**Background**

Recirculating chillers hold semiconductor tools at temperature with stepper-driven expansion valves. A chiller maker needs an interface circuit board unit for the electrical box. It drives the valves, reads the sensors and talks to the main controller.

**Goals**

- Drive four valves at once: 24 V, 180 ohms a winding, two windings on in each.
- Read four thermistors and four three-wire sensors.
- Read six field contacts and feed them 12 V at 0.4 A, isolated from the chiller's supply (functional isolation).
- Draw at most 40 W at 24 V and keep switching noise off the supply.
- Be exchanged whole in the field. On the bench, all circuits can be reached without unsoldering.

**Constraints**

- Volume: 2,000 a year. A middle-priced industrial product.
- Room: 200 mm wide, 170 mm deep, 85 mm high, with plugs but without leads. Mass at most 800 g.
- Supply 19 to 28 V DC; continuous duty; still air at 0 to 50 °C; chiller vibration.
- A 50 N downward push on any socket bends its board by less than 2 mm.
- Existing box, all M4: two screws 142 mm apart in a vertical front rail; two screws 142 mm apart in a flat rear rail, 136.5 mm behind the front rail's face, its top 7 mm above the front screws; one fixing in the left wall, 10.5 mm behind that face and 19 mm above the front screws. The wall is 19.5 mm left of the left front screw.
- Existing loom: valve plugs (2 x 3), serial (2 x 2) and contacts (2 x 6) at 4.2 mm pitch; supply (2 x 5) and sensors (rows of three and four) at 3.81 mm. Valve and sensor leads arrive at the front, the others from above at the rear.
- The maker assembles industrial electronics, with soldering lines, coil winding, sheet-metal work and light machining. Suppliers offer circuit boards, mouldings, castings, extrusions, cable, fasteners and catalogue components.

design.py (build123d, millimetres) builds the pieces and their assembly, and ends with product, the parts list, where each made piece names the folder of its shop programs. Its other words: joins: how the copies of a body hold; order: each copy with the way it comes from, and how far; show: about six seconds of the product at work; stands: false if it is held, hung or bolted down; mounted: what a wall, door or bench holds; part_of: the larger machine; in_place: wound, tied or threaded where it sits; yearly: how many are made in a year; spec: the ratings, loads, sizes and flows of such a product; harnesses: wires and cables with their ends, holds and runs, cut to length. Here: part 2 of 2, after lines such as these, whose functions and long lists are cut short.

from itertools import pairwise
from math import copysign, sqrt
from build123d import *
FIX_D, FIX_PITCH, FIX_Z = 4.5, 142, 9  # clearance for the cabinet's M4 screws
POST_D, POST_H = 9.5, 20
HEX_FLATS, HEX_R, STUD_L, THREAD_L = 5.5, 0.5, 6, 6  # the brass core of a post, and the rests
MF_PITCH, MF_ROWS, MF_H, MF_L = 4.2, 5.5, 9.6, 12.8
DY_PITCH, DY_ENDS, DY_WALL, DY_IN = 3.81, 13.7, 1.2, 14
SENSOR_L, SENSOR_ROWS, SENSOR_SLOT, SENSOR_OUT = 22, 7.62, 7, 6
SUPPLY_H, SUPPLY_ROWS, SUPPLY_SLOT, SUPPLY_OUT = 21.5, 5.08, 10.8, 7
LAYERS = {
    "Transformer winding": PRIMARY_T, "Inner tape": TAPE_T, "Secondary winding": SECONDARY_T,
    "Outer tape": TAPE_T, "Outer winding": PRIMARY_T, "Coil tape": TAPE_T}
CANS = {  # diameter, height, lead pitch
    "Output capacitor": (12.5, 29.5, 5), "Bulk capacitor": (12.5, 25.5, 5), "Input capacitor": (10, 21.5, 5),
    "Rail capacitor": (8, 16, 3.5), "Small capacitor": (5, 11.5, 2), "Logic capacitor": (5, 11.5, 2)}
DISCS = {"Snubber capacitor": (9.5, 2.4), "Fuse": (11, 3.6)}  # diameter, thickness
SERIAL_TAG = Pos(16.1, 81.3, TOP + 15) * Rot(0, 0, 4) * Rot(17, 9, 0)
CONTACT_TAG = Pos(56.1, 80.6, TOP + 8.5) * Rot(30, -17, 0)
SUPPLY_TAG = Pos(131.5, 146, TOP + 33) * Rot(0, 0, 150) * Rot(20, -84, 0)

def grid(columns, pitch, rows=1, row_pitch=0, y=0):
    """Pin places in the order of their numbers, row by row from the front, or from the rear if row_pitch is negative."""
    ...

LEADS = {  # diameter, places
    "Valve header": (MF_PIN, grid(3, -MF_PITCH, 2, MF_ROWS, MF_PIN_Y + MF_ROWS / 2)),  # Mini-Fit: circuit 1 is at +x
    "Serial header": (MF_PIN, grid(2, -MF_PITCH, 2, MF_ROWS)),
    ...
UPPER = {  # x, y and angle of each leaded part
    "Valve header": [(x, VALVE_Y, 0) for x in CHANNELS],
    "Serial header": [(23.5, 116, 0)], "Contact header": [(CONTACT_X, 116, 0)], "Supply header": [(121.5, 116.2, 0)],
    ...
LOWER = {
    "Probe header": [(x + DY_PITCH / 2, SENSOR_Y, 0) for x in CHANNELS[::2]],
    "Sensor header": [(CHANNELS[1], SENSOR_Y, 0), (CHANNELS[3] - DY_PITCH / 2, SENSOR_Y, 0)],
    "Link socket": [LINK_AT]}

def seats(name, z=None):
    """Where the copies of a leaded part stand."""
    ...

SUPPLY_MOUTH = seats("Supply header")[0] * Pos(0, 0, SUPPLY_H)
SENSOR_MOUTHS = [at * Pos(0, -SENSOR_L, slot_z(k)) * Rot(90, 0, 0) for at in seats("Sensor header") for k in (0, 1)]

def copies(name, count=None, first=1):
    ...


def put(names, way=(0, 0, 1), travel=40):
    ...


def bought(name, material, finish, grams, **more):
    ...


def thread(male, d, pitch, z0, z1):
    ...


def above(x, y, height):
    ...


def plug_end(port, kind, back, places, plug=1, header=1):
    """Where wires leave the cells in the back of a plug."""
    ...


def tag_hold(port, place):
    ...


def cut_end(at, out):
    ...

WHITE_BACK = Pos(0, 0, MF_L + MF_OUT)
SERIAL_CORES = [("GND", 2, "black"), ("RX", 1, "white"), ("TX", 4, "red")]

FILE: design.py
HARNESSES = [
    {"name": "Supply lead",
     "ends": {"plug": plug_end("Supply", "pluggable 3.81 10", SUPPLY_MOUTH * Pos(0, 0, SUPPLY_OUT), LEADS["Supply header"][1]),
              "end": cut_end(above(145, 156, 25.7), (-0.8, -0.4, 0.5))},
     "holds": tag_hold("Supply", SUPPLY_TAG),
     "runs": [["plug", 47, above(119, 122, 41), "tag", 20, "end"]],
     "wires": [["VIN", "plug.1", "end.1", "AWG18 brown", 1.5], ["RTN", "plug.2", "end.2", "AWG18 blue", 1.5]]},
    {"name": "Contact lead",
     "ends": {"plug": plug_end("Contact", "Mini-Fit 2x6", seats("Contact header")[0] * WHITE_BACK, grid(6, -MF_PITCH, 2, MF_PITCH)),
              "end": cut_end(above(53, 45, 5), (0.15, 1, 0.15))},
     "holds": tag_hold("Contact", CONTACT_TAG),
     "runs": [["plug", 45, above(61, 106, 28), "tag", 37, above(56.3, 64, 4.5), "end"]],
     "wires": [["+12VC", "plug.2", "end.1", "AWG20 blue", 0.01], ["SW4", "plug.1", "end.2", "AWG20 blue", 0.01]]},
    {"name": "Serial lead",
     "ends": {"plug": plug_end("Serial", "Mini-Fit 2x2", seats("Serial header")[0] * WHITE_BACK, grid(2, -MF_PITCH, 2, MF_PITCH)),
              "jacket": {"by": "strip", "at": above(15.8, 100, 20.8), "along": (0, -0.9, -0.4)},
              "end": cut_end(above(21.5, 32, 15), (0.2, 1, 0))},
     "holds": tag_hold("Serial", SERIAL_TAG),
     "runs": [["plug", 25, above(18, 114, 27), "jacket"], {"via": ["jacket", 19.7, "tag"], "cover": "shrink"},
              ["tag", 50.5, above(22.5, 48, 13), "end"]],
     "wires": [[net, f"plug.{pin}", f"jacket.{k}", f"AWG26 {colour}", 0.01] for k, (net, pin, colour) in enumerate(SERIAL_CORES, 1)],
     "cables": [{"kind": "3x0.14 grey cable", "d": 3.5, "from": "jacket", "to": "end",
                 "cores": [[net, str(k), str(k), colour, 0.01] for k, (net, _, colour) in enumerate(SERIAL_CORES, 1)]}]},
]
SENSOR_TAILS = [(2, (0, 0, 2), (0, 1, 0))] * 2 + [(8, (0, -3, 7), (0, 0.7, 0.7)), (12, (0, 8, 6), (0, 0, -1))]  # length, tip, way back
for k, mouth in enumerate(SENSOR_MOUTHS):
    back = mouth * Pos(0, 0, SENSOR_OUT)
    length, tip, out = SENSOR_TAILS[k]
    n = (2, 3, 6, 7)[k]
    HARNESSES.append({
        "name": f"Sensor lead {k + 1}",
        "ends": {"plug": plug_end("Sensor", "pluggable 3.81 3", back, grid(3, DY_PITCH), k + 1, k // 2 + 1),
                 "end": {**cut_end((back * Pos(tip)).position, out), "row": (1, 0, 0), "pitch": DY_PITCH}},
        "runs": [["plug", length, "end"]],
        "wires": [[net, f"plug.{pin}", f"end.{pin}", f"AWG22 {colour}", 0.01]
                  for pin, (net, colour) in enumerate([(f"+5V_{n}", "red"), (f"SIG{n}", "white"), ("GND", "black")], 1)]})

REAR_PORTS = ("Serial", "Contact", "Supply")
BELOW = (0, 0, -1)
CREAM, BLACK, NYLON, YELLOW = "#efe6d2 plastic", "#232323 plastic", "#dcd9a8 plastic", "#e6cf22 plastic"
NAVY, BROWN, FERRITE = "#1a2138 plastic", "#3a1f25 plastic", "#38383a plastic"
CAN_RATINGS = {
    "Output capacitor": ("1500uF 25V low ESR", NAVY, 5), "Bulk capacitor": ("680uF 50V", BROWN, 4.5), "Input capacitor": ("330uF 50V", NAVY, 2.5),
    "Rail capacitor": ("330uF 25V", NAVY, 1.3), "Small capacitor": ("22uF 50V", BROWN, 0.4), "Logic capacitor": ("47uF 25V", NAVY, 0.4)}
UNITS = {"Module": ["Module core", "Module tape", "Module former", "Module coil"], "Transistor": ["Transistor tab"],
         **{name: [f"{name} sleeve"] for name in CANS}}  # sold in one piece
PNP, STEP_DOWN = "PNP Darlington transistor BDW94C, TO-220", "step-down regulator module SI-8501L, 24 V to 5 V 1 A, with coil"
POST = "round male-female standoff M3 x 20 + 6, outside 9.5, nylon over a brass core"
STUDDED_THREADS = [thread(True, 3, 0.5, -0.75, -STUD_L), thread(False, 3, 0.5, POST_H, POST_H - THREAD_L)]
INSERTED = ["Serial header", "Contact header", "Supply header", "Rectifier", "Controller", "Resistor", *DISCS]

product = {
    "name": "Thermo chiller interface board stack",
    "yearly": 2000,
    "part_of": "thermo chiller",
    "stands": False,
    "mounted": ["Bracket-1"],
    "pieces": {
        "Bracket": {"folder": "bracket", "material": "steel DC01", "finish": "#8f978c paint"},
        "Upper board": {"folder": "upper_board", "material": "FR4", "finish": "#1d6b40 plastic"},
        "Lower board": {"folder": "lower_board", "material": "FR4", "finish": "#1d6b40 plastic"},
        "Heat sink": {"folder": "heat_sink", "material": "aluminium 6063-T6", "finish": "#1c1c1e anodised"},
        "Transformer winding": {"folder": "transformer_winding", "material": "copper winding", "finish": "copper"},
        "Secondary winding": {"folder": "secondary_winding", "material": "copper winding", "finish": "copper"},
        "Outer winding": {"folder": "outer_winding", "material": "copper winding", "finish": "copper"},
        "Choke winding": {"folder": "choke_winding", "material": "copper winding", "finish": "copper"},
        "Inner tape": {"folder": "inner_tape", "material": "insulation winding", "finish": YELLOW},
        "Outer tape": {"folder": "outer_tape", "material": "insulation winding", "finish": YELLOW},
        "Coil tape": {"folder": "coil_tape", "material": "insulation winding", "finish": YELLOW},
        "Core tape": {"folder": "core_tape", "material": "insulation winding", "finish": YELLOW},
        "Stack screw": {"bought": "ISO7045 M3x10"},
        "Sink screw": {"bought": "ISO7045 M3x8", "finish": "copper"},  # copper-plated steel
        "Pillar screw": {"bought": "ISO7045 M2.5x6", "finish": "brass"},  # steel in yellow zinc
        "Washer": {"bought": "ISO7089 M2.5", "finish": "brass"},  # steel in yellow zinc
        "Ear screw": {"bought": "TAPPING 2.9x9.5"},
        "Standoff": {"bought": "STANDOFF M3x8"},
        "Post": bought(POST, "PA6", NYLON, 1),
        "Post core": bought(POST, "brass", "brass", 4.45, threads=STUDDED_THREADS),
        "Cap": bought("cup washer M3, 10 x 5.5, nylon", "PA6", NYLON, 0.4),
        "Rest": bought("male-female hexagon standoff M3 x 20 + 6, 5.5 across flats, nylon", "PA6", BLACK, 0.6, threads=STUDDED_THREADS),
        "Pillar": bought("hexagon standoff M2.5 x 20, female-female, 5 across flats, brass", "brass", "brass", 3,
                         threads=[thread(False, 2.5, 0.45, 0, POST_H / 2), thread(False, 2.5, 0.45, POST_H, POST_H / 2)]),
        "Sink pin": bought("knurled solder pin 1.5 x 6.8, tinned brass", "brass", "tin", 0.1),
        **{f"{port} tag": bought("cable tie 2.5 x 100 with marker flag, nylon, 80 N", "PA6", "#e8e6dc plastic", 0.3, flexible=True) for port in REAR_PORTS},
        "Link header": bought("shrouded stacking pin header 3x10, 2.54 mm, keyed", "PBT-GF30", BLACK, 5),
        "Link socket": bought("board socket 3x10, 2.54 mm, keyed", "PBT-GF30", BLACK, 3),
        "Probe header": bought("Dynamic D-3100 angled header 1x4", "PBT-GF30", BLACK, 4),
        "Sensor header": bought("Dynamic D-3100 angled header 2x3", "PBT-GF30", BLACK, 6),
        "Sensor plug": bought("Dynamic D-3100 plug 1x3", "PBT-GF30", BLACK, 2),
        "Supply header": bought("Dynamic D-3100 upright header 2x5", "PBT-GF30", BLACK, 8),
        "Supply plug": bought("Dynamic D-3100 plug 2x5", "PBT-GF30", BLACK, 5),
        "Valve header": bought("Mini-Fit angled header 2x3 with flanges", "PA6", CREAM, 3),
        "Valve plug": bought("Mini-Fit plug 2x3", "PA6", CREAM, 1.5),  # an empty housing; the valves' leads belong to the chiller
        "Serial header": bought("Mini-Fit upright header 2x2", "PA6", CREAM, 1.5),
        "Serial plug": bought("Mini-Fit plug 2x2", "PA6", CREAM, 1.3),
        "Contact header": bought("Mini-Fit upright header 2x6", "PA6", CREAM, 4),
        "Contact plug": bought("Mini-Fit plug 2x6", "PA6", CREAM, 3),
        "Transformer bobbin": bought("upright coil former for E25 cores, with 8 solder pins", "bakelite", BLACK, 3),
        "Choke bobbin": bought("four-section coil former 13.5 x 16.6 for U cores", "PBT-GF30", "#f1eee6 plastic", 1.2),
        "Choke base": bought("choke header 20 x 16 with 4 solder pins", "bakelite", BLACK, 2),
        "E core": bought("ferrite core half E25/10/6, MnZn power grade, gap 0.2", "ferrite", FERRITE, 4.8),
        "U core": bought("ferrite core half U13/11/4, MnZn of permeability 10000, lapped", "ferrite", FERRITE, 1.5),
        "Module": bought(STEP_DOWN, "PBT-GF30", BLACK, 7),
        "Module core": bought(STEP_DOWN, "ferrite", FERRITE, 5),
        "Module tape": bought(STEP_DOWN, "PET", YELLOW, 0.1),
        "Module former": bought(STEP_DOWN, "bakelite", "#45453f plastic", 0.8),
        "Module coil": bought(STEP_DOWN, "copper", "copper", 5),
        "Switch FET": bought("N-channel MOSFET 100 V IRFI540N, TO-220F", "epoxy", BLACK, 2),
        "Rectifier": bought("Schottky diode 45 V MBRF745, TO-220F", "epoxy", BLACK, 2),
        "Controller": bought("PWM controller chip AN8021L with current limit, SIP-9", "epoxy", BLACK, 1.2),
        "Transistor": bought(PNP, "epoxy", BLACK, 0.6),
        "Transistor tab": bought(PNP, "copper", "copper", 1.4),
        "Resistor": bought("metal oxide resistor 2k7 1 W, formed upright", "ceramic", "#a9c4dc plastic", 0.5),
        "Snubber capacitor": bought("ceramic disc capacitor 10nF 500V", "ceramic", "#1c86cc plastic", 0.6),
        "Fuse": bought("resettable PTC fuse 3 A 32 V, radial, soldered", "epoxy", "#d49a2a plastic", 0.8),
        "Valve driver": bought("four-channel low-side driver DRV8803 with overcurrent shutdown, SO-20", "epoxy", BLACK, 0.5),
        "Valve fuse": bought("resettable PTC fuse 0.3 A 30 V, surface-mounted, 1812", "epoxy", BLACK, 0.05),
        **{name: bought(f"electrolytic capacitor {rating}", "aluminium", "aluminium", grams) for name, (rating, _, grams) in CAN_RATINGS.items()},
        **{f"{name} sleeve": bought(f"electrolytic capacitor {rating}", "PET", colour, 0.1) for name, (rating, colour, _) in CAN_RATINGS.items()},
    },
    "joins": [
        *[[copy, "Upper board-1", "solder"] for name in UPPER for copy in copies(name)],
        *[[copy, "Lower board-1", "solder"] for name in LOWER for copy in copies(name)],
        *[[copy, "Upper board-1", "solder"] for copy in copies("Valve driver", 4) + copies("Valve fuse", 8)],
        *[[f"{port} plug-1", f"{port} header-1", "snap"] for port in ("Valve", "Serial", "Contact", "Supply")],
        *[[f"Sensor plug-{k + 1}", f"Sensor header-{k // 2 + 1}", "snap"] for k in range(4)],
        *[[foot, "Bracket-1", "press"] for foot in copies("Standoff", 6)],
        *[[f"Post core-{k + 1}", f"Standoff-{k + 1}", "glue"] for k in range(4)],
        *[[f"Stack screw-{k + 1}", f"Post core-{k + 1}", "glue"] for k in range(4)],
        *[[f"Pillar screw-{k + 1}", f"Pillar-{k % 4 + 1}", "glue"] for k in range(8)],
        ["Sink screw-1", "Heat sink-1", "glue"],
        *[[pin, "Heat sink-1", "press"] for pin in copies("Sink pin")],
        *[[f"{name}-1", "Transformer bobbin-1", "solder"] for name in LAYERS if "winding" in name],
        *[[f"{outer}-1", f"{inner}-1", "glue"] for inner, outer in pairwise(LAYERS)],
        *[[core, other, "glue"] for core in copies("E core", 2) for other in ("Transformer bobbin-1", "Core tape-1")],
        *[[pole, "Choke bobbin-1", "glue"] for pole in copies("Choke winding", 2)],
        *[[pole, "Choke base-1", "solder"] for pole in copies("Choke winding", 2)],
        *[[core, other, "glue"] for core in copies("U core", 2) for other in ("Choke bobbin-1", "Choke base-1")],
    ],
    "order": [
        {"group": "transformer", "steps": [
            put("Transformer bobbin-1"), *[{"put": [f"{name}-1"], "in_place": "wound"} for name in LAYERS],
            put("E core-1", BELOW), put("E core-2"), {"put": ["Core tape-1"], "in_place": "wound"}]},
        {"group": "choke", "steps": [
            put("Choke bobbin-1"), {"put": copies("Choke winding", 2), "in_place": "wound"},
            put("U core-1", (1, 0, 0)), put("U core-2", (-1, 0, 0)), put("Choke base-1", BELOW)]},
        {"group": "sink", "steps": [
            put("Heat sink-1"), put(copies("Sink pin"), BELOW), put("Switch FET-1", (1, 0, 0)), put("Sink screw-1", (1, 0, 0))]},
        {"group": "upper", "steps": [
            put("Upper board-1"), put(copies("Valve driver", 4) + copies("Valve fuse", 8)),
            put(copies("Valve header")), put(copies("Ear screw", 8), BELOW),
            *[put(copies(name)) for name in INSERTED],
            *[put([copy for part in (name, *mates) for copy in copies(part, len(seats(name)))]) for name, mates in UNITS.items()],
            put("@transformer"), put("@choke"), put("@sink"), put("Link header-1", BELOW)]},
        {"group": "lower", "steps": [
            put("Lower board-1"), *[put(copies(name)) for name in LOWER],
            put(copies("Pillar", 4)), put(copies("Washer", 4, 5), BELOW), put(copies("Pillar screw", 4, 5), BELOW)]},
        put("Bracket-1"), put(copies("Standoff", 6), BELOW),
        put("@lower"), put(copies("Post", 4) + copies("Post core", 4)), put(copies("Rest", 2)),
        put("@upper"), put(copies("Washer", 4)), put(copies("Pillar screw", 4)),
        put(copies("Cap", 4)), put(copies("Stack screw", 4)),
        put(["Valve plug-1", *copies("Sensor plug", 4)], (0, -1, 0)), put([f"{port} plug-1" for port in REAR_PORTS]),
        {"put": [f"{port} tag-1" for port in REAR_PORTS], "in_place": "tied"},
    ],
    "harnesses": HARNESSES,
    "show": [{"light": True, "seconds": 2.5}, {"light": False, "seconds": 1}, {"light": True, "seconds": 2.5}],
    # full load: two windings of 3.2 W on in each of four valves, and 0.4 A from the isolated 12 V field supply
    "spec": {"volts": 24, "watts": 36, "range_c": [0, 50], "grams": 700,
             "mates": [["Bracket-1", f"holes {FIX_PITCH}"], *[[copy, "Mini-Fit 2x3"] for copy in copies("Valve header")],
                       *[[copy, "Dynamic D-3100 1x4"] for copy in copies("Probe header")]]},
}
